**Background**

Builders of laboratory, pharmacy and food-packing machines want to handle open product in cells that are hosed down between batches. They need a hygienic six-axis robot arm to fit into their own machines. It stands on the machine's table behind the builder's guards, so it needs no force limiting. The controller stands in the builder's cabinet.

**Goals**

- Payload 8 kg, with its centre up to 100 mm ahead of the tool face and 100 mm off its axis.
- Reach 727 mm from the base axis to the wrist centre.
- A 240 N downward load at the tool face (payload at 3 g) must be held.
- Speeds of at least 400, 340, 460, 500, 500 and 900 degrees/s, from base to tool.
- Travel of at least ±160 degrees at the base and ±170 degrees in forearm roll.
- Repeatability 0.03 mm.
- Two air lines and two signal lines, brought to the forearm.

**Constraints**

- IP69, with hot jets and disinfectants. No exposed cables, screw heads or open seams while working.
- Mass up to 50 kg, so that two people with a hoist can set it in place.
- Foot within 230 mm square; arm no wider than 260 mm.
- The table has four M10 bolts on a 170 mm square, entering from below, and an opening for all connections.
- Tool face to ISO 9409-1-31.5-4-M5.
- 200 V supply, 1 kVA on average.
- 300 arms a year, at a works cost below €16,000 without controller.
- The maker machines, paints, assembles and tests in house. Its suppliers offer forgings, sheet metal, rubber and plastic moulding, castings of every common kind, extrusions, printed parts, grinding, plating and welding.

# The design

**1. What the payload asks of each axis**

I split the reach as 40 + 345 + √(340² + 40²) = 727 mm: shoulder offset, upper arm, then forearm with a 40 mm rise. The tool face is 90 mm beyond the wrist centre.

The payload weighs 78.5 N. Its centre is √(190² + 100²) = 215 mm from the wrist centre. At full stretch that gives 78.5 × 0.902 = 71 N m at the shoulder. I estimate 76 N m more from the links, to be confirmed by weighing.

| Axis | Payload held, N m | Rated | 240 N at the face, N m | Peak |
|---|---|---|---|---|
| S, base | no gravity load | 76 | none | 265 |
| L, shoulder | 147 | 179 | 240 × 0.777 + 76 = 263 | 333 |
| U, elbow | 62 | 87 | 240 × 0.432 + 18 = 122 | 137 |
| R, roll | 18 | 22 | 23 | 44 |
| B, bend | 18 | 24 | 23 | 44 |
| T, tool | 8 | 14 | none | 33 |

**2. Drives in one cheek, harness in the other**

A one-sided arm needs fewer seals, but drive and harness must then share one centre, which calls for large hollow reducers at shoulder and elbow. I use three forks instead. At shoulder and elbow the left cheek is joined to a plain cup reducer and the right cheek carries a hollow support hub, 85 and 52 mm in the bore, for the lines. Hollow reducers remain only at S and R. This serves the cost limit, at the price of two seals per fork.

The shoulder servo is round and sits in line with its reducer, with its brake and encoder reaching into the 85 mm hub. The elbow's 60 mm square servo cannot pass a 52 mm hub, so it lies in the hollow bridge between the cheeks and drives by a 1:1 belt. The arm is 234 mm wide over its covers.

The T servo sits in the forearm and drives through a belt and spiral mitre gears. In line with its reducer, this 92 mm long servo alone would be longer than the 90 mm from wrist centre to tool face. With the servo in the forearm, bending the wrist also turns T, and the controller must correct it.

**3. Gearing that leaves little play at the tool**

One arcminute of backlash in a planetary gearbox at the shoulder would move the tool face 0.00029 × 777 = 0.23 mm. Strain wave reducers avoid that, and each brings its own crossed roller bearing.

| Axis | Servo, W | Total ratio | Speed, degrees/s | Servo, rpm |
|---|---|---|---|---|
| S | 400 | 80 | 455 | 6070 |
| L | 750 | 100 | 385 | 6420 |
| U | 600 | 80 | 520 | 6930 |
| R, B | 150 | 70 | 550 | 6420 |
| T | 150 | 40 | 1000 | 6670 |

All servos are rated to 7000 rpm. The reducers of L, U and T run too fast for grease, so they take food-grade oil. Their cups have no vent, so the oil is dosed to leave air for expansion and is never topped up.

**4. Seams and gaps under a hot jet**

- Each cover sits on a silicone gasket in an open rebate 1.2 mm deep. Bare metal behind it limits the squeeze to 20% and earths the cover. Screw heads are sunk and filled flush with white sealant.
- Eight FKM lip seals close the moving gaps at S, L, U, R and B. Each runs on a polished stainless ring and is bent 0.8 mm. The lips flare outward, so outside water presses them shut.
- A ninth seal surrounds the tool flange. It is pressed in over the flange, so it must be renewed whenever the flange comes off.
- The flange's own screws lie under the tool, inside an O-ring that is fitted with it. The tool must be at least 51 mm across to cover the groove.

**5. Lines that twist but do not slide**

An outside hose pack would be simpler to change, but it fails the hygiene demand. The lines run inside, gripped in split bushes and, at the shoulder, a comb, so that the joints they cross bend and twist them but draw none through.

- S: 180 degrees over 370 mm, or 490 degrees/m.
- U: 130 degrees over about 180 mm, or 720 degrees/m, on the two leads that end at servo R.
- R: 190 degrees over 285 mm, or 670 degrees/m. This is all the length available, and it calls for cable of a special torsion grade (450 degrees on 0.5 m).
- Fixed or slow tubes keep the lines off the fast hollow shafts.
- In-line connectors on a rack in the upper arm let the outer lines be made and tested separately.

**6. Housings for 300 arms a year**

Milled from solid, the upper arm would start as a block of 190 × 149 × 467 mm, about 36 kg of aluminium. A die casting needs steel cores that withdraw, and these closed hollow shapes trap them. Sand-cast A356 with sand cores suits the base, turret, upper arm, elbow and forearm, and needs only patterns and core boxes. The big arm covers are sand cast too.

The wrist, elbow cover and forearm covers are investment cast for their thinner walls. Seats are left 2 mm of stock, or 1 mm on the investment-cast covers' rims.

Hubs and shafts are turned from 42CrMo4. Motor plates are laser-cut steel. The S and L tubes, the R guide, clamp, post and rack are printed in PA12, since 300 a year does not repay moulds. The R tube, with its 1 mm wall, is stainless steel.

**7. Joints that can be taken apart**

Torque joints have a pilot, screws (class 12.9, but for the countersunk ones in the B hubs) and, except at T, a diamond dowel that clocks the joint without fighting the pilot. In each fork the reducer alone locates the link; the support hub has 0.6 mm of float in its bearing.

Bought in are servos with brakes, reducers, belts, mitre gears, bearings, connectors, fittings and fasteners.

**Making and assembly**

1. Press rings, dowels, seals and support bearings into the painted housings.
2. Fit reducers S and L to the turret, set it on the base, then add motor S and its belt.
3. Slide the upper arm over the barrel, then add servo L, its guide tube, hubs, brake and encoder.
4. Slide in the elbow; insert reducer U as a bench-built cartridge from the left.
5. Add forearm, roll drive and guide tube.
6. Slide in the wrist; fit the B and T cartridges, flange and flange seal.
7. Fit the forearm's ports and caps, clamp the lines at mid travel, plug them in and close the connector plate.
8. Fit the covers, fill the screw recesses, test for leaks and set the zeros.

**Service**

- The shoulder's brake and encoder come off with the harness in place. Nothing else holds the arm up then, and U, R, B and T are likewise free once their belts are off, so the tool must come off first and a prop, to be designed and tried before release and supplied with the arm, must carry the links.
- The encoder back-up cell is changed from below with the power on.
- Changing belts S and R means unplugging lines and passing the plugs through the belt.
- Opening a cover means picking out sealant.

**Check against the brief**

| Target | Verdict |
|---|---|
| 8 kg at the stated offset | Drives: met if the links weigh what I estimate; every rated torque then exceeds the need |
| Reach 727 mm | Met |
| 240 N at the tool face | Drives: met as a short peak only, tightest at U (122 of 137 N m), since L, U and R go beyond their rated torque. Castings, bearings and screws: to be tested |
| Speeds | Met: 455, 385, 520, 550, 550, 1000 degrees/s |
| Travel | Met: ±180 and ±190 degrees; cable life at these ends to be tested |
| Repeatability 0.03 mm | To be tested |
| Air and signals at the forearm | Met: two ports of each |
| IP69 | To be tested, as are paint, FKM and silicone in the disinfectants, which the buyer has yet to name |
| No exposed cables, heads or open seams | Cables and heads: met on the arm itself once a tool covers the flange, but the user's leads from the forearm ports to the tool run outside. I ask the buyer before release whether they may, since the brief ends these lines at the forearm; a no would mean a new forearm and wrist. Gasket edges: not flush yet. Silicone keeps its volume, so the arm's end 2.7 × 1.5 / 1.2 − 3 = 0.4 mm proud. Their inset of 0.3 mm must grow to 0.6 (arm), 0.5 (elbow) and 0.4 mm (forearm), and flushness be tested. Foot: missed, as the model has no seal between it and the table. It needs a silicone gasket in a rebate round its edge, like those of the covers |
| 50 kg | Not shown yet: 45 kg is the specified mass, to be confirmed by summing the pieces and weighing the first arm |
| Foot 230 mm, width 260 mm | Met: 204 and 234 mm |
| Table and tool interfaces | Met: four M10 at 2 × 85 = 170 mm, and four M5 on 31.5 mm. Open: the table's opening must pass the 183 mm connector plate, so I ask the buyer for its size. The tool is centred in the standard's bore of 20 H7, as one of 12 mm would be 8 mm too small for its spigot. This leaves (31.5 − 5 − 20) / 2 = 3.25 mm of metal beside the M5 threads |
| 200 V, 1 kVA average | Voltage met; average to be tested on a real cycle |
| €16,000 | Not costed; quotes and shop hours have to be summed first. Cup reducers, sand patterns and printed guides serve it |

Three weak spots stay open. The hard-worked cables in U and R need a life test at full twist, and a tougher grade if they fail it. The hot pressure in the unvented oil cups has to be worked out against their seals. The flange seal is used once, so spares must come with the arm. Besides the gaskets' inset, two needs are still missed, and the model lacks both: the foot's seal and the prop for the links. The prop's height, its seats under the links and its hold on the table have to be worked out, against the 76 N m that I estimate for the links at the shoulder.

design.py (build123d, millimetres) builds the pieces and their assembly, and ends with product, the parts list, where each made piece names the folder of its shop programs. Its other words: bodies: what moves as one, the first standing still; joins: how the copies of a body hold; joints: a tree, each at 0 in the pose drawn; couples: gears, screws, belts and cables; cables: drawn only; order: each copy with the way it comes from, and how far; show: about six seconds of the product at work; stands: false if it is held, hung or bolted down; mounted: what a wall, door or bench holds; yearly: how many are made in a year; spec: the ratings, loads, sizes and flows of such a product; drives: what moves each axis; tools: tool points with their payload. Part 1 of 5:

FILE: design.py
"""Hygienic six-axis handling robot, 8 kg payload, 727 mm reach.

The axes are S (base), L (shoulder), U (elbow), R (roll), B (bend) and T (flange). Each link has its own frame, with x
forward, y to the left and z up when the upper arm is upright and the forearm level. The upper arm's left cheek carries
the drives, its right one the harness. Round pieces stand about z, and their z is the distance along the axis of their joint.
"""

import math
from functools import cache
from typing import NamedTuple

from build123d import *


# ---------------------------------------------------------------- axes

SHOULDER_X, SHOULDER_Z = 40, 330
UPPER_ARM, ELBOW_RISE, FOREARM, WRIST = 345, 40, 340, 90
POSE = {"S": 12.5, "L": -24, "U": -17.5, "R": 0, "B": -51, "T": 0}
RANGE = {"S": (-180, 180), "L": (-65, 145), "U": (-70, 190), "R": (-190, 190), "B": (-135, 135), "T": (-360, 360)}
SPEED = {"S": 455, "L": 385, "U": 520, "R": 550, "B": 550, "T": 1000}

ON_BASE = Rot(0, 0, -90)
ON_TURRET = ON_BASE * Rot(0, 0, POSE["S"])
AT_SHOULDER = ON_TURRET * Pos(SHOULDER_X, 0, SHOULDER_Z)
ON_ARM = AT_SHOULDER * Rot(0, POSE["L"], 0)
AT_ELBOW = ON_ARM * Pos(0, 0, UPPER_ARM)
ON_ELBOW = AT_ELBOW * Rot(0, -POSE["U"], 0)
AT_ROLL = ON_ELBOW * Pos(0, 0, ELBOW_RISE)
ON_FOREARM = AT_ROLL * Rot(POSE["R"], 0, 0)
AT_WRIST = ON_FOREARM * Pos(FOREARM, 0, 0)
ON_WRIST = AT_WRIST * Rot(0, -POSE["B"], 0)
ON_FLANGE = ON_WRIST * Rot(POSE["T"], 0, 0)

# ---------------------------------------------------------------- shop sizes

STOCK = 2  # on cast faces that are machined
DRAFT = 1.2
LEAD_IN = 0.5
EDGE_BREAK, FINE_BREAK = 0.4, 0.2  # on the cut edges that a hand meets: of the castings, of the tool face
PILOT_PLAY = 0.04  # off every spigot and slip seat
PRESS = 0.08  # on the barbed or knurled fittings
SOFT_PRESS = 0.4  # on the rubber bushes
SLIP = 0.02  # off a shaft in a keyed hub or a sliding bearing ring
SQUEEZE = 0.8  # by which each seal's lip is bent; twice what the sizes behind it can stray
PITCH = {3: 0.5, 4: 0.7, 5: 0.8, 6: 1, 10: 1.5}
CLEARANCE = {3: 3.4, 4: 4.5, 5: 5.5, 6: 6.6}
COUNTERBORE = {3: 6.5, 4: 8}
DOWEL_LENGTH = {3: 8, 4: 12, 5: 12}
# Each dowel stands beside a pilot, so its free half is a diamond: it clocks the joint, and gives 0.07 toward and away from the pilot.
DIAMOND_LAND, DIAMOND_FLANK, DIAMOND_PLAY = 0.2, 30, 0.03  # width of a land, in diameters; angle of the flanks; off the lands
DOWEL_PRESS = 0.02  # on the ground shank, which is held to 0.004 either way; in its H7 hole it is 0.004 to 0.024 tight
CAP, BUTTON, SUNK = "ISO4762", "ISO7380", "ISO10642"
CORD = 1.5  # of every O-ring; each is squeezed 23%
LEFT, RIGHT = 1, -1
SIDES = (LEFT, RIGHT)


class Holes(NamedTuple):
    """Equal holes in a face whose z points out of the metal. kind: drilled, tapped or reamed; end: through, point or flat."""

    face: Plane
    spots: list
    d: float
    depth: float
    kind: str = "drilled"
    end: str = "through"


class Seat(NamedTuple):
    """A stepped bore in a face, as (diameter, depth from the face) from the mouth inward."""

    face: Plane
    steps: list


class Land(NamedTuple):
    """A machined flat: round with diameter size, or (length, width, corner radius), and free of metal for height above it."""

    face: Plane
    size: object
    height: float = 6


def polar(radius, angle):
    return radius * math.cos(math.radians(angle)), radius * math.sin(math.radians(angle))


def circle_of(diameter, count, start=0.0):
    return [polar(diameter / 2, start + 360 * k / count) for k in range(count)]


def corners_of(x, y):
    return [(x, y), (-x, y), (-x, -y), (x, -y)]


def screw_circle(screws):
    """The places of (size, circle, count) screws. In place of the count, angles that hold to both sides of x."""
    _, diameter, count = screws
    if isinstance(count, tuple):
        return [polar(diameter / 2, side * angle) for side in SIDES for angle in count]
    return circle_of(diameter, count, 180 / count)


def dowel_hole(face, screws, depth=0, angle=180):
    """The hole on a bolt circle for the dowel that clocks the joint: through depth, or else blind for half of the dowel."""
    d = min(screws[0], max(DOWEL_LENGTH))
    return Holes(face, [polar(screws[1] / 2, angle)], d, depth or DOWEL_LENGTH[d] / 2 + 0.5, "reamed", "through" if depth else "flat")


def level(z, way=1, x=0, y=0):
    """The plane at height z that looks up (1) or down (-1)."""
    return Plane((x, y, z), x_dir=(1, 0, 0), z_dir=(0, 0, way))


def flank(y, way, x=0, z=0):
    """The plane at y that looks to the left (1) or right (-1)."""
    return Plane((x, y, z), x_dir=(1, 0, 0), z_dir=(0, way, 0))


def front(x, way=1, y=0, z=0):
    """The plane at x that looks forward (1) or back (-1)."""
    return Plane((x, y, z), x_dir=(0, way, 0), z_dir=(way, 0, 0))


def on_flank(spots, side):
    """Places (x, z) of a link as its flank on that side sees them."""
    return [(x, -side * z) for x, z in spots]


# ---------------------------------------------------------------- servos, reducers, belts


class Shaft(NamedTuple):
    """A keyed shaft end to DIN 6885, with the pulley and the end screw that go on it."""

    d: float
    length: float
    key: float
    key_depth: float
    hub_depth: float
    key_length: float
    screw: int
    screw_length: float
    washer: tuple
    pitch: float  # of the HTD belt
    belt_width: float
    side_play: float  # of the belt between the flanges
    hub: tuple  # diameter, length
    recess: float
    cap: float


# Each hub is closed over its keyway by a wall of 2.3 (small) or 3.4, so the whole key bears: 85 MPa at most, at the peak of B.
# Keys and hubs are set with retaining compound, so the reversing torque finds no play.
SMALL = Shaft(8, 7, 2, 1.2, 1.1, 6, 3, 6, (10.5, 1), 3, 6, 0.5, (15, 3), 12, 29)
LARGE = Shaft(14, 12, 5, 3, 2.3, 10, 5, 10, (18, 1.5), 5, 9, 1, (26, 5), 20, 36)
WIDE = LARGE._replace(length=18, key_length=16, belt_width=15, cap=44)
END_PLAY = 0.2  # a shaft ends this far inside its hub, so that the end screw clamps
RIM = 1  # thickness of a pulley's flange
LONGEST_TEETH = 15  # the groove cutter's reach; a step on the cap makes up the rest of a wider track


class Groove(NamedTuple):
    """The groove of an HTD pulley, and the belt that runs in it."""

    under: float  # of the outside under the pitch diameter
    depth: float
    root: float  # radius
    tip: float  # radius
    belt_back: float


HTD, HTD_FLANK = {3: Groove(0.76, 1.28, 0.91, 0.3, 1.2), 5: Groove(1.14, 2.16, 1.56, 0.48, 1.7)}, 7


class Servo(NamedTuple):
    name: str
    square: float  # or diameter
    circle: float
    screw: int
    flange: float
    pilot: tuple
    lengths: tuple  # stator, brake, encoder
    shoulder: float
    shaft: Shaft
    grams: tuple  # stator, rotor, brake, encoder
    rear: bool = False  # both connectors stand on the encoder's end


# The servos are ordered with short, shouldered shafts, and each brake holds its servo's rated torque.
SERVO_150 = Servo("AC servo motor 200 V 150 W 0.48 N m 1.3 A 7000 rpm with 24 V brake and absolute encoder", 40, 46, 4, 5, (30, 2.5), (54, 22, 16), 6, SMALL, (390, 135, 190, 60))
SERVO_400 = Servo("AC servo motor 200 V 400 W 1.27 N m 2.5 A 7000 rpm with 24 V brake and absolute encoder", 60, 70, 5, 7, (50, 3), (54, 28, 18), 5, WIDE, (780, 330, 480, 110))
SERVO_600 = Servo("AC servo motor 200 V 600 W 1.91 N m 4.2 A 7000 rpm with 24 V brake and absolute encoder", 60, 70, 5, 7, (50, 3), (72, 28, 18), 5, LARGE, (1120, 490, 480, 110), True)
# The servo of L is round, and reaches out through the support hub. Its brake and its encoder are units of their own, which are screwed
# on from the right cheek and come off with the harness in place. The loaded, stretched arm puts 1.5 N m on that brake, under half of what it holds.
SERVO_750 = Servo("round AC servo motor 200 V 750 W 2.39 N m 4.8 A 7000 rpm, with a splined tail shaft", 88, 77, 5, 37, (50, 3), (44, 30, 18), 5, LARGE, (1300, 560, 700, 120))
L_BRAKE, L_BRAKE_D, L_BRAKE_SCREWS = "spring-applied brake 24 V 0.5 A, holding torque 3.2 N m, with splined disc", 66, (4, 56, 3)
L_ENCODER, L_ENCODER_D, L_ENCODER_SCREWS = "absolute multi-turn encoder, hollow shaft 8, in a housing with the servo's two connectors", 48, (3, 38, 2)
L_SERVO_BEVEL = (10, 65)  # on the stator's rear edge, where the harness passes: size, angle to each side
PLUG = (12, 14, 7)  # the keyed connectors on a servo: across, along, high
REAR_PLUG = (15, 12)  # those on an encoder's end: to each side of the axis, high

TEETH = {"S": (25, 40), "U": (20, 20), "R": (25, 35), "B": (20, 28), "T": (25, 20)}  # on the motor, on the reducer
CENTRES = {"S": 55, "U": 185, "R": 53.8, "B": 122.9, "T": 173.2}  # for belts 275, 470, 198, 318 and 414 long
REDUCTION = {"S": 50, "L": 100, "U": 80, "R": 50, "B": 50, "T": 50}
RUNNING_GAP = 0.05  # between the parts of a bought unit
# The reducers are catalogue gear sets with cups of full length, in sealed housings that are ordered with the flanges and hole circles below.
# Their repeated peaks are 281 (S), 333 (L), 137 (U), 44 (R and B) and 34 N m (T); S, R and B are of the high-torque series. Top input speeds:
#   in food-grade grease  S 3800 of 4800 rpm allowed, R and B 4600 of 7300
#   in food-grade oil     L 6400 of 7000, U 6900 of 7500, T 8300 of 10000
# L and U each have a filler at the top of the cup and a drain at its bottom, which stand so with the upper arm upright. They lie behind the
# left arm cover, and a hose nipple is screwed in for draining. T is filled with its nose up and drained with it down, by its centre plug.
# The cups have no vent, so the oil is dosed and never topped up to the filler: 70 ml (L), 30 (U) and 20 (T), which leaves air for it to swell into.
OIL_PLUGS = {"L": (24, 1.5, 12, 12), "T": (14, 1.5, 10, 7)}  # in the middle of the output, over the end screw; DIN 906: thread, pitch, length, key
DRAIN_PLUG, DRAINS = 6, {"L": circle_of(71, 2, 90), "U": circle_of(75, 2, 90)}  # in the output of L and in the housing of U
END_CAPS = {"U": (24, 4), "B": (16, 4)}  # over the far bearings

# Basic rating lives of the input bearings under the belts' pull or the gears' rated load, at a third of top speed:
#   U  6002 and 6901, 37.5 apart, 317 N on the first   40,000 h
#   T  two 608, 22 apart, 169 N on the outer one       44,000 h;  two 698 behind the driven gear, 120 N on the first, 39,000 h
BEARINGS = {
    "688": (8, 16, 5), "698": (8, 19, 6), "608": (8, 22, 7), "6901": (12, 24, 6), "6002": (15, 32, 9),
    "6805": (25, 37, 7), "6808": (40, 52, 7), "6812": (60, 78, 10), "6818": (90, 115, 13),
}


def bearing_seat(name):
    """The bore that a ball bearing's outer ring is pressed into."""
    outside = BEARINGS[name][1]
    return outside - (0.01 if outside < 35 else 0.02)


def slip_seat(name):
    """The bore in a reducer's output, which no anvil can back: the outer ring slides in, and is set with retaining compound."""
    return BEARINGS[name][1] + SLIP


class Hollow(NamedTuple):
    """A hollow strain wave unit. z = 0 is the face that stands on the deck; the output flange is at the far end."""

    name: str
    bore: float
    shaft: tuple  # diameter, projection
    cup: float
    body: tuple  # diameter, length
    flange: tuple  # diameter, thickness
    pilots: tuple  # at the deck, at the output
    deck_screws: tuple  # size, circle, count
    flange_screws: tuple
    input_screws: tuple
    tube_screws: tuple
    grams: tuple  # circular spline, flexspline, wave generator


S_UNIT = Hollow("hollow high-torque strain wave reducer size 32, 50:1, with crossed roller bearing and seals", 32, (45, 14), 80, (110, 26), (142, 20), (72, 100), (6, 96, 8), (5, 132, 12), (3, 39, 4), (3, 56, 3), (1250, 1350, 500))
R_UNIT = Hollow("hollow high-torque strain wave reducer size 17, 50:1, with crossed roller bearing and non-contact input seals", 21, (39, 12), 44, (62, 18), (84, 14), (42, 44), (4, 52, (48, 76, 104, 132)), (3, 76, 8), (3, 33, 4), (3, 35, 3), (340, 400, 140))
SPIGOT = 3


class Cup(NamedTuple):
    """A cup type strain wave unit. z = 0 is its input face."""

    name: str
    foot: tuple  # diameter and length of the housing's first step
    body: tuple  # diameter, end of the bolted part, diameter beyond it
    length: float
    cup: float
    output: tuple  # diameter, thickness, centre hole
    hub: float  # where the wave generator's hub begins
    pilots: tuple  # at the input, at the output; negative for a recess
    body_screws: tuple
    output_screws: tuple
    shaft: Shaft
    grams: tuple


L_UNIT = Cup("oil-filled strain wave reducer size 32, 100:1, with crossed roller bearing and seals", (112, 0), (112, 30, 90), 56, 78, (82, 12, OIL_PLUGS["L"][0]), -4, (50, -40), (6, 101, 12), (6, 68, 12), LARGE, (1400, 470, 390))
U_UNIT = Cup("oil-filled strain wave reducer size 25, 80:1, with crossed roller bearing and seals", (89, 5), (85, 48, 85), 49, 62, (64, 12, slip_seat("6901")), 9, (-40, 30), (4, 75, 8), (6, 42, 8), LARGE, (1000, 290, 190))
B_UNIT = Cup("high-torque strain wave reducer size 17, 50:1, with crossed roller bearing and seals", (63, 2), (60, 34, 60), 35, 42, (44, 9, slip_seat("688")), 9, (-26, 22), (3, 52, 8), (4, 32, (60, 88, 116, 144)), SMALL, (390, 110, 65))
T_UNIT = Cup("oil-filled strain wave reducer size 17, 50:1, with crossed roller bearing and seals", (50, 12), (66, 33, 50), 36, 41, (43, 9, OIL_PLUGS["T"][0]), -1, (30, -26), (3, 60, 8), (3, 36, 11), SMALL, (400, 100, 55))
PILOT = 2  # depth of these units' spigots and of the recesses in their outputs
WELL = 7  # depth of the recess in the input faces of U and B, which takes the drive hub's bearing; these two reach through their cheeks
CUP_MOUTH = 2  # behind the input face


def ring_press(d):
    """The spigot of a running ring in a bore of d: a strain under 0.1%, which the thin steel bears."""
    return d + min(round(d / 1150, 2), 0.1)


# ---------------------------------------------------------------- the three forks


class Fork(NamedTuple):
    """A barrel between two cheeks. All places are distances from the middle."""

    end: float  # of the barrel
    ring_face: float
    cheek: float
    pad: float  # the hubs' seat in the cheek
    top: float  # of the hubs' flanges
    ring: float  # diameter of the running ring
    seal: tuple  # diameters at foot, root and lip, and the foot's depth
    nose: float  # of the hubs, or of the reducer that passes the ring
    bore: float  # in the cheek
    flange: float
    screws: tuple
    bearing: str
    passage: float  # through the support hub


L_FORK = Fork(62, 71, 74, 86, 91, 126, (118, 119, 123, 4), 92, 96, 117, (5, 107, 12), "6818", 85)
U_FORK = Fork(62, 71, 74, 84, 88, 110, (100, 102, 107, 4), U_UNIT.body[0], U_UNIT.foot[0], 105, (4, 97, 8), "6812", 52)
B_FORK = Fork(35, 42, 44, 49, 52.5, 82, (70, 73, 79, 3), B_UNIT.body[0], B_UNIT.foot[0], 77, (3, 69, 8), "6808", bearing_seat("608"))
RING_GAP = 0.4  # between a hub's nose and its running ring
RING_LEAD = (1.5, 1.2)  # the ramp on a running ring's rim that lays the lip back as the fork slides on: across, along
RING_RAMP = 5  # across the ramp at its bore, as deep as that one, up which the greased lip climbs out without folding under
FLOAT = 0.6  # between a support hub's shoulder and its bearing, in which the hub slides; the reducer alone locates the fork

# ---------------------------------------------------------------- covers

# A white gasket fills each seam out to the surface, so no crevice is left. It lies in an open rebate of the cover, and the paint of both
# pieces runs on under it. Only the land behind it is masked: there the cover is screwed down on bare metal, which limits the squeeze and earths it.
# The heads lie in counterbores that are filled flush with white sealant, which is picked out for service.
REBATE, REBATE_DEPTH = {"arm": 3, "elbow": 2.5, "forearm": 2}, 1.2  # widths
COVER_GASKET, GASKET_SPREAD = 1.5, 0.3  # its thickness, squeezed 20%, and how far that drives its edge out, to end flush
COVER_BOSS, HOUSING_BOSS = {3: 10, 4: 13}, 15


class Fixing(NamedTuple):
    """Cover screws of one kind. spots: (x, y, direction of the nearest wall) in the cover's outline."""

    link: str
    spots: list
    standard: str
    size: int
    length: float
    seat: float  # of the heads, over the rim


def inside_of(circle, angle, inset):
    """A spot that lies inset inside a circle of an outline."""
    x, y, r = circle
    u, v = polar(r - inset, angle)
    return x + u, y + v, angle


def fixing_spots(*fixings, hand=1):
    return [(x, hand * y) for fixing in fixings for x, y, _ in fixing.spots]


# ---------------------------------------------------------------- base

BASE_FOOT, BASE_TOP_D, BASE_BLEND, BASE_TOP, BASE_WALL = 204, 194, 170, 196, 9
FOOT_CORNER = [(12, 33), (22, 24), (12, 33)]  # radius and sweep of its three arcs
TOP_CORNER = [12, 3, 72, 3]  # sweeps that the flat and these arcs take up in the round top
DECK, DECK_UNDER = 172, 162
CLAMP_HOLES, CLAMP_HOLE = circle_of(154, 4, 20), 10  # cored in the deck, to bolt the raw casting to the mill's table
PLATE_POCKET, PLATE_OPENING, PLATE_SEAT, LEDGE = (186, 60), (160, 48), 23, 10
PLATE_RECESS = (168, 52)  # for the gasket, inside the screws
GASKET, GASKET_ROOM = 1.5, 1
PLATE_THICKNESS = 3
PLATE_SPOTS = corners_of(87, 30) + corners_of(30, 87) + corners_of(71, 71)
S_RING = (190, 178, 172, 200)  # outside, spigot, bore, face
S_MOTOR_ANGLE, S_SPACER, S_SPACER_CIRCLE = 135, 30, 117
MAIN_PLUG, MAIN_PLUG_CUT, MAIN_PLUG_HOLES = (56, 0), (35, 65), (16, 41.5)  # size 10 B bulkhead housing
USER_PLUG, AIR_INLETS, EARTH_STUD = (-36, -60), [(-6, -66), (18, -66)], (18, 58)
VENT, CELL_HOLDER, CLAMP_POST, CLAMP_HEIGHT = (42, -66), (14, 24), (43, 40), 30
BOARD, BOARD_AT, BOARD_HOLES, BOARD_STANDOFF = (84, 44, 1.6), (-22, -18), corners_of(38, 18), 11
BOARD_PLUGS = [(-27.5 + 11 * k, -11) for k in range(6)]  # encoders S, L, U, R, B, T
BOARD_FEED, BOARD_CELL = (20, 14), (-27, 12)

BASE_FOOT_LAND = Land(level(0, -1), (BASE_FOOT + 6, BASE_FOOT + 6, 10))
BASE_PLATE_LAND = Land(level(PLATE_SEAT, -1), (PLATE_POCKET[0], *PLATE_POCKET), PLATE_SEAT + 1)
BASE_GASKET_LAND = Land(level(PLATE_SEAT + GASKET_ROOM, -1), (PLATE_RECESS[0], *PLATE_RECESS), GASKET_ROOM + 1)
BASE_TOP_LAND = Land(level(BASE_TOP), BASE_TOP_D)
BASE_DECK_LAND = Land(level(DECK), 128)
BASE_UNDER_LAND = Land(level(DECK_UNDER, -1), 127, 8)
BASE_RING_SEAT = Seat(level(BASE_TOP), [(S_RING[1], 6)])
BASE_PILOT_SEAT = Seat(level(DECK), [(S_UNIT.pilots[0], DECK - DECK_UNDER)])
BASE_MOUNTING = Holes(level(0, -1), corners_of(85, 85), 10, 16, "tapped", "point")
BASE_DOWELS = Holes(level(0, -1), [(72, 91), (-91, -72)], 8, 10, "reamed", "point")  # they fit one way round only
BASE_PLATE_HOLES = Holes(level(PLATE_SEAT, -1), PLATE_SPOTS, 4, 8.5, "tapped", "point")
BASE_DECK_HOLES = Holes(level(DECK), screw_circle(S_UNIT.deck_screws), CLEARANCE[6], DECK - DECK_UNDER)
BASE_DECK_DOWEL = dowel_hole(level(DECK), S_UNIT.deck_screws, DECK - DECK_UNDER)
BASE_SPACER_HOLES = Holes(level(DECK), circle_of(S_SPACER_CIRCLE, 4), 5, DECK - DECK_UNDER, "tapped")

# ---------------------------------------------------------------- turret

COLLAR_D, COLLAR_Z, TURRET_STEP_D, TURRET_FOOT, TURRET_WALL = 187, 218, 179, 209, 6
TURRET_BACK = [(-101, 214), (-66, 283), (-6, 340)]  # the slope behind the barrel
TURRET_SCOOP = [(110, 244), (48, 256), (46, 340)]  # under each cheek
SCOOP_RADIUS, NECK_EDGE, NECK_BLEND, BACK_DRAFT = 15, 9, 4, 1.5
BARREL_D, BARREL_END_D, BARREL_CHAMFER = 136, 122, 7
S_SEAL = (174, 178, 188, 4)
S_OUTPUT = DECK + S_UNIT.body[1] + S_UNIT.flange[1]
TURRET_FLOOR = 10
L_INPUT = L_FORK.ring_face - L_UNIT.length
L_MOTOR_FACE = L_INPUT + L_UNIT.hub - SERVO_750.shoulder
ZERO_MARK = (2.6, 15)  # width, length
COLLAR_FLAT = (92.7, 26, 265)  # at the front and on the left, for the gauge that sets S to zero: from the axis, width, top
L_TUBE, L_TUBE_NOTCH = (83, 80, 86), (60, 46)  # outside, bore, end; angle to each side, end
L_TUBE_FOOT = SERVO_750.lengths[0] - L_MOTOR_FACE
# The harness passes the L servo in one layer, on an arc that leans back from straight below. The tube's screws lie on the same circle.
L_LEAN, L_LANE, L_LANE_PITCH, L_THROAT = 15, 36.5, 8.5, 35  # angle, radius, angle between lines, where they come in
L_COMB, L_TUBE_SCREWS = (12, 8, 51), (90, 180, 270)  # lines, length, angle to each side; angles from the harness


def barrel_end(fork, side, x=0, z=0):
    return flank(side * fork.end, side, x, z)


def support_steps(fork, shoulder):
    """Seal foot, bearing and the shoulder behind it."""
    _, outside, width = BEARINGS[fork.bearing]
    foot, depth = fork.seal[0], fork.seal[3]
    return [(foot, depth), (bearing_seat(fork.bearing), depth + width)] + [(outside - shoulder, depth + width + 7)] * bool(shoulder)


TURRET_FOOT_LAND = Land(level(TURRET_FOOT, -1), COLLAR_D)
TURRET_FLOOR_LAND = Land(level(S_OUTPUT, -1), 150)
TURRET_SEAL_SEAT = Seat(level(TURRET_FOOT, -1), [(S_SEAL[0], S_SEAL[3])])
TURRET_PILOT_SEAT = Seat(level(S_OUTPUT, -1), [(S_UNIT.pilots[1], TURRET_FLOOR + 1)])
TURRET_FLOOR_HOLES = Holes(level(S_OUTPUT, -1), screw_circle(S_UNIT.flange_screws), 5, TURRET_FLOOR + 1, "tapped")
TURRET_END_LANDS = [Land(barrel_end(L_FORK, side, SHOULDER_X, SHOULDER_Z), BARREL_END_D + 4) for side in SIDES]
TURRET_UNIT_SEAT = Seat(TURRET_END_LANDS[0].face, [L_FORK.seal[::3], (L_UNIT.body[0] + 1, L_FORK.end - L_INPUT), (L_UNIT.pilots[0], L_FORK.end - L_MOTOR_FACE)])
TURRET_BEARING_SEAT = Seat(TURRET_END_LANDS[1].face, support_steps(L_FORK, 6))
TURRET_MOTOR_LAND = Land(flank(L_MOTOR_FACE, RIGHT, SHOULDER_X, SHOULDER_Z), SERVO_750.square + 4)
TURRET_UNIT_HOLES = Holes(flank(L_INPUT, LEFT, SHOULDER_X, SHOULDER_Z), screw_circle(L_UNIT.body_screws), L_UNIT.body_screws[0], L_INPUT - L_MOTOR_FACE + STOCK, "tapped")
TURRET_MOTOR_HOLES = Holes(TURRET_UNIT_HOLES.face, circle_of(SERVO_750.circle, 4, 45 + L_LEAN), 5, TURRET_UNIT_HOLES.depth, "tapped")
TURRET_FLOOR_DOWEL = dowel_hole(TURRET_FLOOR_HOLES.face, S_UNIT.flange_screws, TURRET_FLOOR_HOLES.depth)
TURRET_UNIT_DOWEL = dowel_hole(TURRET_UNIT_HOLES.face, L_UNIT.body_screws, TURRET_UNIT_HOLES.depth)

# ---------------------------------------------------------------- upper arm

# Outlines are circles (x, z, radius) with tangents between them, anticlockwise; a negative radius is hollow.
CHEEK = [(0, 0, 65), (111, 135, -100), (181, 200, -170), (0, UPPER_ARM, 57), (175, 228, 256), (216, 97, 300)]
BRIDGE = [(-24, 208, 22), (-56, 186, 24), (-58, 114, 22), (-36, 108, 14), (-62, 152, 60)]
CHEEK_INSIDE, ARM_RIM, ARM_HALF_WIDTH, ARM_WALL = 75, 95, 117, 6
BRIDGE_BLEND, CHEEK_EDGE = 30, 8
ARM_COVER = (5, 12, 22)  # wall, lean of its sides, edge radius
ARM_COVER_RIM = 8  # a flange, which leaves gasket and land their faces when the sand casting lies 1.5 off
ARM_COVER_RELIEF = (118, 2)  # in that flange, over the heads of the L hub's screws: diameter, depth
SHOULDER_INSET, TOP_INSET = CHEEK[0][2] - L_FORK.screws[1] / 2, CHEEK[3][2] - U_FORK.screws[1] / 2
ARM_RIM_FIXING = Fixing("arm", [inside_of(CHEEK[k], angle, SHOULDER_INSET) for k, angle in ((1, 15), (2, 336), (4, 178), (5, 181))], CAP, 4, 16, 6)
ARM_HUB_FIXINGS = {  # they pass between a hub's screws, into the cheek
    "L": Fixing("arm", [inside_of(CHEEK[0], angle, SHOULDER_INSET) for angle in (210, 330)], CAP, 4, 25, 6),
    "U": Fixing("arm", [inside_of(CHEEK[3], angle, TOP_INSET) for angle in (45, 135)], CAP, 4, 25, 6),
}
ARM_FIXINGS = [ARM_RIM_FIXING, *ARM_HUB_FIXINGS.values()]
U_MARK_ANGLE = -6  # of both zero marks at the elbow
U_MOTOR_X, U_MOTOR_FACE, U_WEB = -41, 82, 8
U_MOTOR_Z = UPPER_ARM - math.sqrt(CENTRES["U"] ** 2 - U_MOTOR_X**2)
U_PLATE, U_PLATE_SLOTS = (66, 100, 5), corners_of(17, 42)
CLIPS, CLIP_FACE, CLIP_BORE, CLIP_REACH = [(-68, 110), (-68, 219)], 82, 22, 17
# Between the clips, and under their screws, a rack holds the in-line connectors of all that lies beyond the elbow.
RACK_SPINE, RACK_BLOCK, RACK_PITCH = (9, 3), (69, 27, 10), 12  # width, thickness; width, height, length
RACK_Z, RACK_FIRST = (CLIPS[0][1] + CLIPS[1][1]) / 2, (-59, 7.5)  # the first connector's x, and its height over the clips' face
RACK_ROWS = [("R power", "B encoder", "air 1", "B power", "R encoder"), ("signal 1", "T power", "air 2", "T encoder", "signal 2")]
RACK_SPOTS = {name: (RACK_FIRST[0] + RACK_PITCH * k, -CLIP_FACE - RACK_FIRST[1] - RACK_PITCH * row) for row, names in enumerate(RACK_ROWS) for k, name in enumerate(names)}
CONNECTORS = {"power": (12, 42, 0), "data": (9, 42, 0), "air": (9, 30, 2.5)}  # diameter, length when mated, passage
RACK_LEDGE, RACK_PLAY = 0.5, 0.4  # each socket's neck passes the rack with this play, and the rack is caught between socket and plug
ARM_FORKS = ((L_FORK, 0), (U_FORK, UPPER_ARM))


def cheek_features(fork, side, x=0, z=0):
    """The hub's pocket and bore, its tapped holes, and the face that the running ring lies on."""
    pad = flank(side * fork.pad, side, x, z)
    depth = fork.pad - fork.cheek
    return (
        Land(pad, fork.flange + (3 if fork is L_FORK else 1), 16),
        Seat(pad, [(fork.bore, depth)]),
        Holes(pad, screw_circle(fork.screws), fork.screws[0], depth, "tapped"),
        Land(flank(side * fork.cheek, -side, x, z), fork.ring + 1, 8),
    )


ARM_RIM_LANDS = {side: Land(flank(side * ARM_RIM, side, -10, UPPER_ARM / 2), (180, 500, 10)) for side in SIDES}
ARM_HUBS = {side: [cheek_features(fork, side, 0, z) for fork, z in ARM_FORKS] for side in SIDES}
ARM_DOWELS = [dowel_hole(threads.face, fork.screws, threads.depth) for (fork, _), (_, _, threads, _) in zip(ARM_FORKS, ARM_HUBS[LEFT])]
ARM_COVER_THREADS = {
    side: [
        Holes(flank(side * ARM_RIM, side), fixing_spots(ARM_RIM_FIXING, hand=-side), 4, 11, "tapped", "point"),
        *(Holes(flank(side * fork.pad, side), fixing_spots(fixing, hand=-side), 4, fork.pad - fork.cheek, "tapped") for (fork, _), fixing in zip(ARM_FORKS, ARM_HUB_FIXINGS.values())),
    ]
    for side in SIDES
}
ARM_MOTOR_LAND = Land(flank(U_MOTOR_FACE, LEFT, U_MOTOR_X, U_MOTOR_Z), (U_PLATE[0] + 4, U_PLATE[1] + 6, 7), ARM_RIM - U_MOTOR_FACE)
ARM_MOTOR_HOLES = Holes(ARM_MOTOR_LAND.face, U_PLATE_SLOTS, 5, U_WEB, "tapped")
ARM_CLIP_HOLES = Holes(flank(-CLIP_FACE, RIGHT), CLIPS, 4, 8, "tapped", "point")
ARM_CLIP_LANDS = [Land(flank(-CLIP_FACE, RIGHT, x + 4, z), (20, 20, 6)) for x, z in CLIPS]

# ---------------------------------------------------------------- elbow

ELBOW = [(0, ELBOW_RISE, 56), (-36, -33, 20), (0, -34, 20), (36, -33, 20)]  # (y, z, radius)
ELBOW_BARREL_D, ELBOW_END_D, ELBOW_CHAMFER, ELBOW_BLEND, ELBOW_WALL = 118, 106, 5, 6, 5
ELBOW_BACK, ELBOW_NOSE, ELBOW_TAIL = -52, 63, -100
ELBOW_COVER = (4, 3, 12)  # wall, lean of its sides, edge radius
ELBOW_BEVEL = [(-68, 98), (-101, 54)]
ELBOW_FIXINGS = [
    Fixing("elbow", [inside_of(ELBOW[1], 225, 11), inside_of(ELBOW[3], 315, 11)], CAP, 4, 45, 36),
    Fixing("elbow", [inside_of(ELBOW[0], 90, 8)], CAP, 4, 20, 11),
]
R_SEAL, R_RING = (100, 102, 109, 4), (110, 100, 94)
R_DECK, R_DECK_BACK, BACK_WALL = 54, 46, 10
U_OUTPUT, U_WALL = U_FORK.pad - U_UNIT.length, 7.5
R_MOTOR_Z = ELBOW_RISE - CENTRES["R"]
HARNESS_WINDOW = (-36, ELBOW_RISE, 26)  # y, z, diameter
R_SPACER, R_SPACER_SPOTS = 18, [(24, 26), (-24, 26)]  # they carry the R tube behind the belt; from the R axis
# The two leads of the R servo leave the harness before the elbow's bush. They are tied to a post, which keeps the twist of U off their plugs.
LEAD_POST, LEAD_POST_PLAY, LEAD_POST_Y = 7.6, 0.4, -39  # diameter; in the back wall
LEAD_POST_FOOT, LEAD_POST_SCREW = (12, 24, 3), (2, 12)  # width, length, thickness; from the post
LEAD_SEAT, LEAD_TIE, LEAD_TIE_HEAD = 6, (2.5, 1), (4.6, 3.6)  # to each side of the U axis; width, thickness; square, height
WRIST_PLATE, WRIST_PLATE_SLOTS = (68, 42, 5), corners_of(29, 13)
# A belt goes on with its motor slid in; the motor is pulled back to 110 N (3M), 220 N (U) or 240 N (S), and its plate screwed tight.
# At the peak of S, 7.1 N m on its wheel, the belt pulls 222 N, so its slack span keeps some tension.
SLOT_TRAVEL = 3

ELBOW_END_LANDS = [Land(barrel_end(U_FORK, side), ELBOW_END_D + 4) for side in SIDES]
ELBOW_UNIT_SEAT = Seat(ELBOW_END_LANDS[0].face, [U_FORK.seal[::3], (U_UNIT.body[0] + 1, U_FORK.end - U_OUTPUT), (U_UNIT.pilots[1], U_FORK.end - U_OUTPUT + U_WALL)])
ELBOW_BEARING_SEAT = Seat(ELBOW_END_LANDS[1].face, support_steps(U_FORK, 6))
ELBOW_WALL_LAND = Land(flank(U_OUTPUT - U_WALL, RIGHT), 56)
ELBOW_UNIT_HOLES = Holes(flank(U_OUTPUT, LEFT), screw_circle(U_UNIT.output_screws), CLEARANCE[U_UNIT.output_screws[0]], U_WALL)
ELBOW_UNIT_DOWEL = dowel_hole(ELBOW_UNIT_HOLES.face, U_UNIT.output_screws, U_WALL)
ELBOW_NOSE_LAND = Land(front(ELBOW_NOSE, z=ELBOW_RISE), 112)
ELBOW_NOSE_SEAT = Seat(ELBOW_NOSE_LAND.face, [R_SEAL[::3], (92, ELBOW_NOSE - R_DECK), (R_UNIT.pilots[0], ELBOW_NOSE - R_DECK_BACK)])
ELBOW_DECK_LAND = Land(front(R_DECK_BACK, -1, z=ELBOW_RISE), 61, 5)
ELBOW_DECK_HOLES = Holes(front(R_DECK, z=ELBOW_RISE), screw_circle(R_UNIT.deck_screws), CLEARANCE[R_UNIT.deck_screws[0]], R_DECK - R_DECK_BACK)
ELBOW_DECK_DOWEL = dowel_hole(ELBOW_DECK_HOLES.face, R_UNIT.deck_screws, ELBOW_DECK_HOLES.depth)
ELBOW_BACK_LAND = Land(front(ELBOW_BACK, -1, z=20), (132, 160, 10))
ELBOW_SHAFT_SEAT = Seat(front(ELBOW_BACK, -1, z=ELBOW_RISE), [(bearing_seat("6805"), BEARINGS["6805"][2]), (33, BACK_WALL)])
ELBOW_HARNESS_SEAT = Seat(front(ELBOW_BACK, -1, *HARNESS_WINDOW[:2]), [(HARNESS_WINDOW[2], BACK_WALL + 3)])
ELBOW_KEY_HOLES = Holes(ELBOW_SHAFT_SEAT.face, ELBOW_DECK_HOLES.spots, 7.5, BACK_WALL + 1)  # for the driver
ELBOW_MOTOR_HOLES = Holes(front(ELBOW_BACK, -1, z=R_MOTOR_Z), WRIST_PLATE_SLOTS, 4, BACK_WALL + 2.5, "tapped", "point")
ELBOW_COVER_THREADS = Holes(front(ELBOW_BACK, -1), fixing_spots(*ELBOW_FIXINGS), 4, BACK_WALL, "tapped")
ELBOW_SPACER_HOLES = Holes(ELBOW_SHAFT_SEAT.face, R_SPACER_SPOTS, 4, BACK_WALL, "tapped")
ELBOW_POST_HOLE = Holes(front(ELBOW_BACK, -1, LEAD_POST_Y, R_MOTOR_Z - LEAD_POST / 2), [(0, 0)], LEAD_POST + LEAD_POST_PLAY, BACK_WALL)
ELBOW_POST_THREAD = Holes(ELBOW_POST_HOLE.face, [LEAD_POST_SCREW], 4, BACK_WALL, "tapped")

# ---------------------------------------------------------------- forearm

FOREARM_BACK, FOREARM_RIM, FOREARM_HALF_WIDTH, FORK_RADIUS, FOREARM_WALL = 73, 55, 65, 42, 5
FOREARM_ROWS = [  # x, half height of the flat sides, top, bottom, fullness
    (71, 3, 55, 55, 2), (80, 7, 55, 55, 2), (90, 16, 54, 55, 2.1), (103, 26, 52.5, 54, 2.3), (120, 33.5, 51, 53, 2.5), (140, 39, 50, 52, 2.6),
    (165, 42, 48.5, 50.5, 2.6), (200, 42.5, 47.5, 49, 2.6), (240, 42.5, 46.5, 47.5, 2.6), (285, 43, 45.5, 46, 2.6), (335, 44, 45, 45, 2.6), (390, 44, 45, 45, 2.6),
]
FOREARM_LEDGE = (43.5, 42.3)  # y, z: the cheeks run back as flat ledges, and the crown rises from them at 45 degrees
SIDE_TAIL, SIDE_BOW = (112, 26), (170, 41.5, 100)  # the covers' rear end (x, radius) and widest place (x, half height, radius)
COVER_ROWS = [(57.5, 0, 0), (60, 6, 0.8), (62, 16, 2.4), (63.7, 30, 5.2), (65, 48, 11)]  # y, advance of the rear end, inset
COVER_STOCK = 1  # on the rims of the investment cast covers
COVER_ROOM_ROWS = [(FOREARM_RIM - COVER_STOCK, 7, 4), (58, 19, 4.2), (60.2, 30, 5.4), (61.7, 44, 8.4), (62.5, 58, 13)]
FORK_GAP = [(226, 56), (282, 0), (226, -56)]  # the wedge that the wrist's nose swings round
FORK_GAP_RADII = (18, 7)  # of the wedge's ridge, and between it and the cheeks
FOREARM_TAIL_FIXING = Fixing("forearm", [(134, 21, 120), (134, -21, -120)], BUTTON, 3, 10, 3.5)
FOREARM_RIM_FIXING = Fixing("forearm", [(x, 26 * side, 90 * side) for x in (256, 296) for side in SIDES], BUTTON, 3, 10, 3.5)
FOREARM_HUB_FIXING = Fixing("forearm", [(FOREARM + 26, 0, 0)], BUTTON, 3, 10, 3.5)  # into the hub
FOREARM_FIXINGS = [FOREARM_TAIL_FIXING, FOREARM_RIM_FIXING, FOREARM_HUB_FIXING]
PORT_PAD, PORT_TOP, PORT_FLOOR = [(108, -26, 20), (150, 0, 11), (108, 26, 20)], 55, 39
SIGNAL_PORTS, AIR_PORTS = [(108, 26), (108, -26)], [(128, 0), (150, 0)]
SIGNAL_THREAD, AIR_THREAD = (24, 1.5), (10, 1)
SOCKET_THREAD, SOCKET_RING, SOCKET_BOSS = (16, 1.5), 17, 33  # each signal socket is screwed down on an O-ring of that bore, into a boss that ends there
AIR_RING, AIR_GLAND = 8, (10.8, 2.8)  # each air cap's O-ring lies in its thread relief, walled in by this counterbore
AIR_LEAD, AIR_RING_DEPTH = (20, 1.1), 1.6  # the cone to ISO 3601-2 that leads the greased ring in: angle, length; of the ring's middle
AIR_MOUTH = AIR_GLAND[0] + 2 * AIR_LEAD[1] * math.tan(math.radians(AIR_LEAD[0]))
R_OUTPUT = R_DECK + R_UNIT.body[1] + R_UNIT.flange[1]
R_WALL, MOTOR_FACE, SIDE_WALL = 8, 44, 6
WRIST_MOTOR_X = {LEFT: FOREARM - CENTRES["B"], RIGHT: FOREARM - CENTRES["T"]}
BUNDLE_CLAMP, BUNDLE_DROP = (21, 10), 31  # under the B servo, where the twist of R ends: diameter, length; under the R axis
BUNDLE_CLAMP_FOOT, BUNDLE_CLAMP_SCREWS = (36, 12, 3, 28), [(13, -1), (-13, -1)]  # length, width, thickness, under the R axis

FOREARM_BACK_LAND = Land(front(FOREARM_BACK, -1), 116)
FOREARM_UNIT_SEAT = Seat(FOREARM_BACK_LAND.face, [(R_RING[1], 5), (88, R_OUTPUT - FOREARM_BACK), (R_UNIT.pilots[1], R_OUTPUT - FOREARM_BACK + R_WALL)])
FOREARM_UNIT_HOLES = Holes(front(R_OUTPUT, -1), screw_circle(R_UNIT.flange_screws), 3, 7, "tapped", "point")
FOREARM_UNIT_DOWEL = dowel_hole(FOREARM_UNIT_HOLES.face, R_UNIT.flange_screws, angle=0)
FOREARM_RIM_LANDS = {side: Land(flank(side * FOREARM_RIM, side, 230), (330, 110, 10)) for side in SIDES}
FOREARM_HUBS = {side: cheek_features(B_FORK, side, FOREARM) for side in SIDES}
FOREARM_HUB_DOWEL = dowel_hole(FOREARM_HUBS[LEFT][2].face, B_FORK.screws, B_FORK.pad - B_FORK.cheek)
FOREARM_MOTOR_LANDS = {side: Land(flank(side * MOTOR_FACE, side, WRIST_MOTOR_X[side]), (WRIST_PLATE[1] + 5, WRIST_PLATE[0] + 3, 6), FOREARM_RIM - MOTOR_FACE) for side in SIDES}
FOREARM_MOTOR_HOLES = {side: Holes(FOREARM_MOTOR_LANDS[side].face, [spot[::-1] for spot in WRIST_PLATE_SLOTS], 4, SIDE_WALL, "tapped") for side in SIDES}
FOREARM_COVER_THREADS = {side: Holes(flank(side * FOREARM_RIM, side), fixing_spots(FOREARM_TAIL_FIXING, FOREARM_RIM_FIXING), 3, 7.5, "tapped", "point") for side in SIDES}
FOREARM_CLAMP_LAND = Land(flank(-MOTOR_FACE, RIGHT, WRIST_MOTOR_X[LEFT], -BUNDLE_CLAMP_FOOT[3]), (BUNDLE_CLAMP_FOOT[0] + 4, BUNDLE_CLAMP_FOOT[1] + 3, 6), FOREARM_RIM - MOTOR_FACE)
FOREARM_CLAMP_HOLES = Holes(FOREARM_CLAMP_LAND.face, BUNDLE_CLAMP_SCREWS, 4, SIDE_WALL, "tapped")
PORT_LAND = Land(level(PORT_TOP, x=124), (84, 104, 10))
SIGNAL_SEATS = [Seat(level(PORT_TOP, 1, *spot), [(SIGNAL_THREAD[0] - SIGNAL_THREAD[1], 12.5), (SOCKET_THREAD[0], PORT_TOP - SOCKET_BOSS)]) for spot in SIGNAL_PORTS]
AIR_SEATS = [Seat(level(PORT_TOP, 1, *spot), [(AIR_THREAD[0] - AIR_THREAD[1], 12), (7, PORT_TOP - PORT_FLOOR)]) for spot in AIR_PORTS]
PORT_THREAD_DEPTH, AIR_COLLAR, SOCKET_TAIL = 10, PORT_FLOOR - 5, SOCKET_BOSS - 6
SIGNAL_CAP, AIR_CAP = (36, 8, 3), (14, 8, 10)  # diameter, height and edge radius; diameter, hexagon and height
SIGNAL_STOP, AIR_STOP, STOP_HEIGHT = 31, 12.6, 2.1  # each cap lands on this collar; the narrow washer round it, squeezed 16%, keeps wash water out
WASHER_THICKNESS = 2.5

# ---------------------------------------------------------------- wrist and flange

WRIST_BARREL_D, WRIST_END_D, NOSE_D, NOSE_END = 79, 75, 75, 80
NOSE_NECK, NOSE_SHOULDER, NOSE_BLEND = [(17, 16), (45, 37.5)], 22, 5
B_OUTPUT, B_WALL = B_FORK.pad - B_UNIT.length, 4
FLANGE_D, FLANGE_THICKNESS = 55, 14
FLANGE_NECK, FLANGE_LEAD = (46, 2.4), 1.5  # clear of the reducer's screws; the chamfer behind the seal's lip
T_OUTPUT = WRIST - FLANGE_THICKNESS
T_INPUT = T_OUTPUT - T_UNIT.length
T_FLANGE = T_INPUT + T_UNIT.foot[1]

CARRIER_FLANGE, CARRIER_CUP, CARRIER_BOSS, HUB_BOSS = 3, 53, 23, 27  # the carrier is a cup round the reducer's foot
T_SEAL = (71, 4)  # diameter, depth
# The mitre gears run in grease: the wrist is closed by the sealed bearings and the B end cap, and is filled and drained through the support hub.
MITRE_TEETH, MITRE_MODULE, MITRE_FACE, MITRE_SPIRAL, MITRE_DISTANCE, MITRE_HUB, MITRE_SCREW = 20, 1, 4, 35, 20, 16, 14.5
MITRE_SHIM = 2  # a ring behind each gear, chosen for 0.05 of backlash at the pulley with the flange held
# A circlip to DIN 472 in the support hub takes the driving gear's inward thrust.
CIRCLIP, CIRCLIP_GROOVE = (22, 1, 2.5), (23, 1.1, 1.5)  # bore, thickness, width; diameter, width, edge
CIRCLIP_LUGS = (4.2, 2, 30)  # width, hole, angle to each side of the gap
CIRCLIP_FOOT = MITRE_DISTANCE - CIRCLIP[1]
GREASE_PORTS, GREASE_PLUG = circle_of(33, 2, 90), 4

WRIST_END_LANDS = [Land(barrel_end(B_FORK, side), WRIST_END_D + 3) for side in SIDES]
WRIST_UNIT_SEAT = Seat(WRIST_END_LANDS[0].face, [B_FORK.seal[::3], (B_UNIT.body[0] + 1, B_FORK.end - B_OUTPUT), (B_UNIT.pilots[1], B_FORK.end - B_OUTPUT + B_WALL)])
WRIST_BEARING_SEAT = Seat(WRIST_END_LANDS[1].face, support_steps(B_FORK, 0))
WRIST_WALL_LAND = Land(flank(B_OUTPUT - B_WALL, RIGHT), 42)
WRIST_UNIT_HOLES = Holes(flank(B_OUTPUT, LEFT), screw_circle(B_UNIT.output_screws), CLEARANCE[B_UNIT.output_screws[0]], B_WALL)
WRIST_UNIT_DOWEL = dowel_hole(WRIST_UNIT_HOLES.face, B_UNIT.output_screws, B_WALL)
WRIST_NOSE_LAND = Land(front(NOSE_END), NOSE_D + 4)
WRIST_NOSE_SEAT = Seat(WRIST_NOSE_LAND.face, [T_SEAL, (T_UNIT.body[0], NOSE_END - T_FLANGE + CARRIER_FLANGE), (CARRIER_CUP + 0.5, NOSE_END - T_INPUT + CARRIER_FLANGE + 0.5)])
WRIST_NOSE_HOLES = Holes(front(T_FLANGE - CARRIER_FLANGE), screw_circle(T_UNIT.body_screws), T_UNIT.body_screws[0], 7, "tapped", "point")

TOOL_CIRCLE, TOOL_BORE, TOOL_GROOVE = 31.5, (20, 6.5), (46, 51, 1.4)  # the bore centres the tool, and is held to H7
FLANGE_SCREW_SPOTS = [polar(T_UNIT.output_screws[1] / 2, 90 * k + a) for k in range(4) for a in (-22.5, 0, 22.5) if (k, a) != (3, 0)]
FLANGE_THREADS = Holes(level(WRIST), circle_of(TOOL_CIRCLE, 4, 45), 5, 10, "tapped", "point")
FLANGE_DOWEL = Holes(level(WRIST), [polar(TOOL_CIRCLE / 2, 270)], 5, 7, "reamed", "flat")
FLANGE_HOLES = Holes(level(WRIST), FLANGE_SCREW_SPOTS, CLEARANCE[3], FLANGE_THICKNESS)
FLANGE_COUNTERBORES = Holes(level(WRIST), FLANGE_SCREW_SPOTS, 6, 3.4, "drilled", "flat")


# ================================================================ features


def tangents(circles):
    """The straight runs between circles (x, y, radius) that follow each other anticlockwise."""
    runs = []
    for (x0, y0, r0), (x1, y1, r1) in zip(circles, circles[1:] + circles[:1]):
        a = math.atan2(y1 - y0, x1 - x0) - math.acos((r0 - r1) / math.hypot(x1 - x0, y1 - y0))
        runs.append(((x0 + r0 * math.cos(a), y0 + r0 * math.sin(a)), (x1 + r1 * math.cos(a), y1 + r1 * math.sin(a))))
    return runs


def outline(circles, plane=Plane.XY, inset=0.0):
    """The sketch that wraps those circles."""
    runs = tangents([(x, y, r - inset) for x, y, r in circles])
    with BuildSketch(plane) as sketch:
        with BuildLine():
            for (a, b), (c, _) in zip(runs, runs[1:] + runs[:1]):
                Line(a, b)
                TangentArc(b, c, tangent=Vector(b) - Vector(a))
        make_face()
    return sketch.sketch


def side_view(y):
    """The plane at y in which a link's (x, z) are drawn; it looks to the right."""
    return flank(y, RIGHT)


def turn(profile, plane=Plane.XY, mode=Mode.ADD):
    """Revolves a profile of (radius, height) about the plane's z."""
    with BuildSketch(Plane(plane.origin, x_dir=plane.x_dir, z_dir=-plane.y_dir)) as sketch:
        Polygon(*profile, align=None)
    revolve(sketch.sketch, Axis(plane.origin, plane.z_dir), mode=mode)


def rod(d, z0, z1, plane=Plane.XY, spots=((0, 0),), mode=Mode.ADD):
    """Cylinders from z0 to z1 above the plane."""
    with BuildSketch(plane.offset(z0)) as sketch:
        with Locations(*spots):
            Circle(d / 2)
    extrude(sketch.sketch, z1 - z0, dir=plane.z_dir, mode=mode)


def sector(profile, angle, mode=Mode.ADD):
    """Revolves a profile of (radius, z) about z, by angle to each side of x."""
    with BuildSketch(Plane.XZ.rotated((0, 0, -angle))) as sketch:
        Polygon(*profile, align=None)
    revolve(sketch.sketch, Axis.Z, 2 * angle, mode=mode)


def slab(size, z0, z1, plane=Plane.XY, spots=((0, 0),), mode=Mode.ADD):
    """Rounded blocks (length, width, corner radius) from z0 to z1 above the plane."""
    with BuildSketch(plane.offset(z0)) as sketch:
        with Locations(*spots):
            RectangleRounded(*size)
    extrude(sketch.sketch, z1 - z0, dir=plane.z_dir, mode=mode)


def stepped(outside, inside, edge=LEAD_IN):
    """The profile of a turned piece. Both lists run upward as z, diameter, z, diameter, ..., z. Outer corners are broken."""
    def path(steps):
        return [(d / 2, z) for z0, d, z1 in zip(steps[::2], steps[1::2], steps[2::2]) for z in (z0, z1)]

    points, profile = path(outside) + path(inside)[::-1], []
    for before, here, after in zip(points[-1:] + points, points, points[1:] + points[:1]):
        come, go = Vector(here) - Vector(before), Vector(after) - Vector(here)
        c = min(edge, math.floor(min(come.length, go.length) * 2.5) / 10)
        if come.cross(go).Z > 0 and here[0] > 0 and c >= 0.2:
            profile += [tuple(Vector(here) - come.normalized() * c)[:2], tuple(Vector(here) + go.normalized() * c)[:2]]
        else:
            profile.append(here)
    return profile


def bevelled(profile, corner, across, along):
    """Gives one outer corner (radius, z) of a stepped profile a chamfer of its own, or none."""
    (r, z), near = corner, [k for k, point in enumerate(profile) if math.dist(point, corner) < 1.2]
    ends = [(r - across, z) if math.isclose(height, z) else (r, z + math.copysign(along, height - z)) for _, height in (profile[near[0] - 1], profile[(near[-1] + 1) % len(profile)])]
    return profile[: near[0]] + list(dict.fromkeys(ends)) + profile[near[-1] + 1 :]


def creases(part, where):
    """The sharp edges whose middles pass the test where."""
    faces = {}
    for face in part.faces():
        for edge in face.edges():
            faces.setdefault(edge, []).append(face)
    return [edge for edge, pair in faces.items() if len(pair) == 2 and where(edge @ 0.5) and pair[0].normal_at(edge @ 0.5).get_angle(pair[1].normal_at(edge @ 0.5)) > 8]


def flat_of(part, land):
    """The flat that a land leaves on a part."""
    flats = [face for face in part.faces().filter_by(land.face) if abs(land.face.to_local_coords(face.center()).Z) < 0.01]
    return max(flats, key=lambda face: face.area)


def drilled_depth(holes):
    """How far the full drill goes in a blind hole: past the thread or the reamer."""
    if holes.kind == "tapped":
        return holes.depth + 2 * PITCH[holes.d]
    return holes.depth + (0.6 if holes.kind == "reamed" else 0)


def drill_size(holes):
    return round(holes.d - {"tapped": PITCH.get(holes.d, 0), "reamed": 0.2, "drilled": 0}[holes.kind], 2)


def hole_profile(holes):
    r, core, depth = holes.d / 2, drill_size(holes) / 2, drilled_depth(holes)
    if holes.end == "through":
        return [(0, -holes.depth), (r, -holes.depth), (r, 0), (0, 0)]
    tip = depth + (core * math.tan(math.radians(20)) if holes.end == "point" else 0)
    return [(0, -tip), (core, -depth)] + [(core, -holes.depth), (r, -holes.depth)] * (core < r) + [(r, 0), (0, 0)]


def seat_profile(seat):
    profile, top = [(0, 0)], 0
    for d, depth in seat.steps:
        profile += [(d / 2 + LEAD_IN, -top), (d / 2, -top - LEAD_IN), (d / 2, -depth)]
        top = depth
    return (profile + [(0, -top)])[::-1]


@cache
def cutter(profile):
    with BuildPart() as tool:
        turn(profile)
    return tool.part


def machine(*features):
    """Cuts lands, seats and holes into the part that is being built."""
    for feature in features:
        if isinstance(feature, Land):
            (slab if isinstance(feature.size, tuple) else rod)(feature.size, 0, feature.height, feature.face, mode=Mode.SUBTRACT)
        elif isinstance(feature, Seat):
            turn(seat_profile(feature), feature.face, Mode.SUBTRACT)
        else:
            tool = cutter(tuple(hole_profile(feature)))
            with Locations(*places(feature)):
                add(tool, mode=Mode.SUBTRACT)


def places(holes, lift=0.0):
    """Where a screw stands in each of the holes, lift above their face."""
    return [holes.face.location * Pos(*spot, lift) for spot in holes.spots]


def barrel(d, plane):
    """A barrel of diameter d in the middle, drafted toward the plane's z, and longer than it will be."""
    draft = 80 * math.tan(math.radians(DRAFT))
    turn([(0, -80), (d / 2 + draft, -80), (d / 2 - draft, 80), (0, 80)], plane)


def bevel_end(end, end_d, slope, plane, reach, flat=0, rise=0):
    """Cuts a barrel off with its stock, on a cone that passes through diameter end_d at the finished end."""
    r, foot = end_d / 2, end - reach / slope
    turn([(0, end + STOCK), (r - STOCK * slope, end + STOCK), (r + reach, foot), *[(r + reach + flat, foot + rise)] * bool(flat), (r + reach + flat, end + 40), (0, end + 40)], plane, Mode.SUBTRACT)


def zero_mark(x, y, z):
    """A small ridge along y on a barrel or cheek, for setting the axis to zero."""
    r, length = ZERO_MARK[0] / 2, ZERO_MARK[1]
    turn([(0, 0), (0.5, 0), (r, 2), (r - 0.3, length - 1), (0.5, length), (0, length)], flank(y, LEFT, x, z))


def plug_window(square, plane):
    """The opening that a servo and its connectors pass through, 10 either side of the plane."""
    slab((square + 6, square + 6, 6), -10, 10, plane)
    slab((square + 2 * PLUG[2] + 5, PLUG[0] + 5, 4), -10, 10, plane)


def cover_outline(link):
    return {"arm": CHEEK, "elbow": ELBOW, "forearm": forearm_side()}[link]


def cover_bosses(fixings, plane, height, hand=1, taper=0):
    """Leaves a boss in a cover's room for each screw, leaning on the nearest wall."""
    with BuildSketch(plane) as bosses:
        for fixing in fixings:
            for x, y, angle in fixing.spots:
                with Locations(Pos(x, hand * y) * Rot(0, 0, hand * angle) * Pos(8, 0)):
                    SlotCenterToCenter(16, COVER_BOSS[fixing.size])
    extrude(bosses.sketch, height, taper=-taper, mode=Mode.SUBTRACT)


def fixing_holes(fixing, rim, height, hand=1):
    """The counterbores and the holes under them, in a cover that stands height over its rim."""
    spots = fixing_spots(fixing, hand=hand)
    return Holes(rim.offset(height), spots, COUNTERBORE[fixing.size], height - fixing.seat, "drilled", "flat"), Holes(rim.offset(fixing.seat), spots, CLEARANCE[fixing.size], fixing.seat)


def rebate(link, plane):
    """The step for the gasket round a cover's rim, which lies in the plane that its outline is drawn in."""
    outer, inner = (outline(cover_outline(link), plane, inset) for inset in (-2, REBATE[link]))
    extrude(outer - inner, REBATE_DEPTH, both=True, mode=Mode.SUBTRACT)


# ================================================================ castings: skin, room and machining


def base_foot(z, inset):
    with BuildSketch(level(z)) as sketch:
        with BuildLine() as corner:
            tip, way = (0, 0), (0, 1)
            for radius, sweep in FOOT_CORNER:
                arc = JernArc(tip, way, radius - inset, sweep)
                tip, way = arc @ 1, arc % 1
        half, flat = BASE_FOOT / 2 - inset, BASE_FOOT / 2 - inset - tip.Y
        quarter = [Edge.make_line((half, -flat), (half, flat)), *(Pos(half, flat) * edge for edge in corner.edges())]
        sketch.pending_edges = ShapeList()
        make_face([Rot(0, 0, 90 * k) * edge for k in range(4) for edge in quarter])
    return sketch.sketch


def base_top(z, inset):
    with BuildSketch(level(z)) as sketch:
        with BuildLine():
            angle = -TOP_CORNER[0] / 2
            for sweep in TOP_CORNER * 4:
                CenterArc((0, 0), BASE_TOP_D / 2 - inset, angle, sweep)
                angle += sweep
        make_face()
    return sketch.sketch


def base_shell(inset):
    with BuildPart() as shell:
        loft([base_foot(-STOCK, inset), base_top(BASE_BLEND, inset)], ruled=True)
    return shell.part


@cache
def base_skin():
    r = BASE_TOP_D / 2
    with BuildPart() as skin:
        add(base_shell(0))
        turn([(0, BASE_BLEND), (r, BASE_BLEND), (r - 0.6, BASE_TOP - 4), (r - 3.6, BASE_TOP + STOCK), (0, BASE_TOP + STOCK)])
    return skin.part


@cache
def base_room():
    with BuildPart() as room:
        add(base_shell(BASE_WALL))
        slab((300, 300, 1), -10, PLATE_SEAT + LEDGE + 2, mode=Mode.SUBTRACT)
        slab((300, 300, 1), DECK_UNDER - STOCK, BASE_TOP, mode=Mode.SUBTRACT)
        slab((PLATE_POCKET[0] - 2 * STOCK, PLATE_POCKET[0] - 2 * STOCK, PLATE_POCKET[1] - STOCK), -STOCK, PLATE_SEAT - STOCK)
        slab((PLATE_OPENING[0], *PLATE_OPENING), 0, PLATE_SEAT + LEDGE + 10)
        rod(S_UNIT.pilots[0] - 2 * STOCK, DECK_UNDER - 10, DECK + 10)
        rod(CLAMP_HOLE, DECK_UNDER - 10, DECK + 10, spots=CLAMP_HOLES)
        turn([(0, DECK + STOCK), (66, DECK + STOCK), (72, DECK - 3), (82, DECK - 3), (87, DECK + 2), (87, BASE_TOP + STOCK), (0, BASE_TOP + STOCK)])
    return room.part
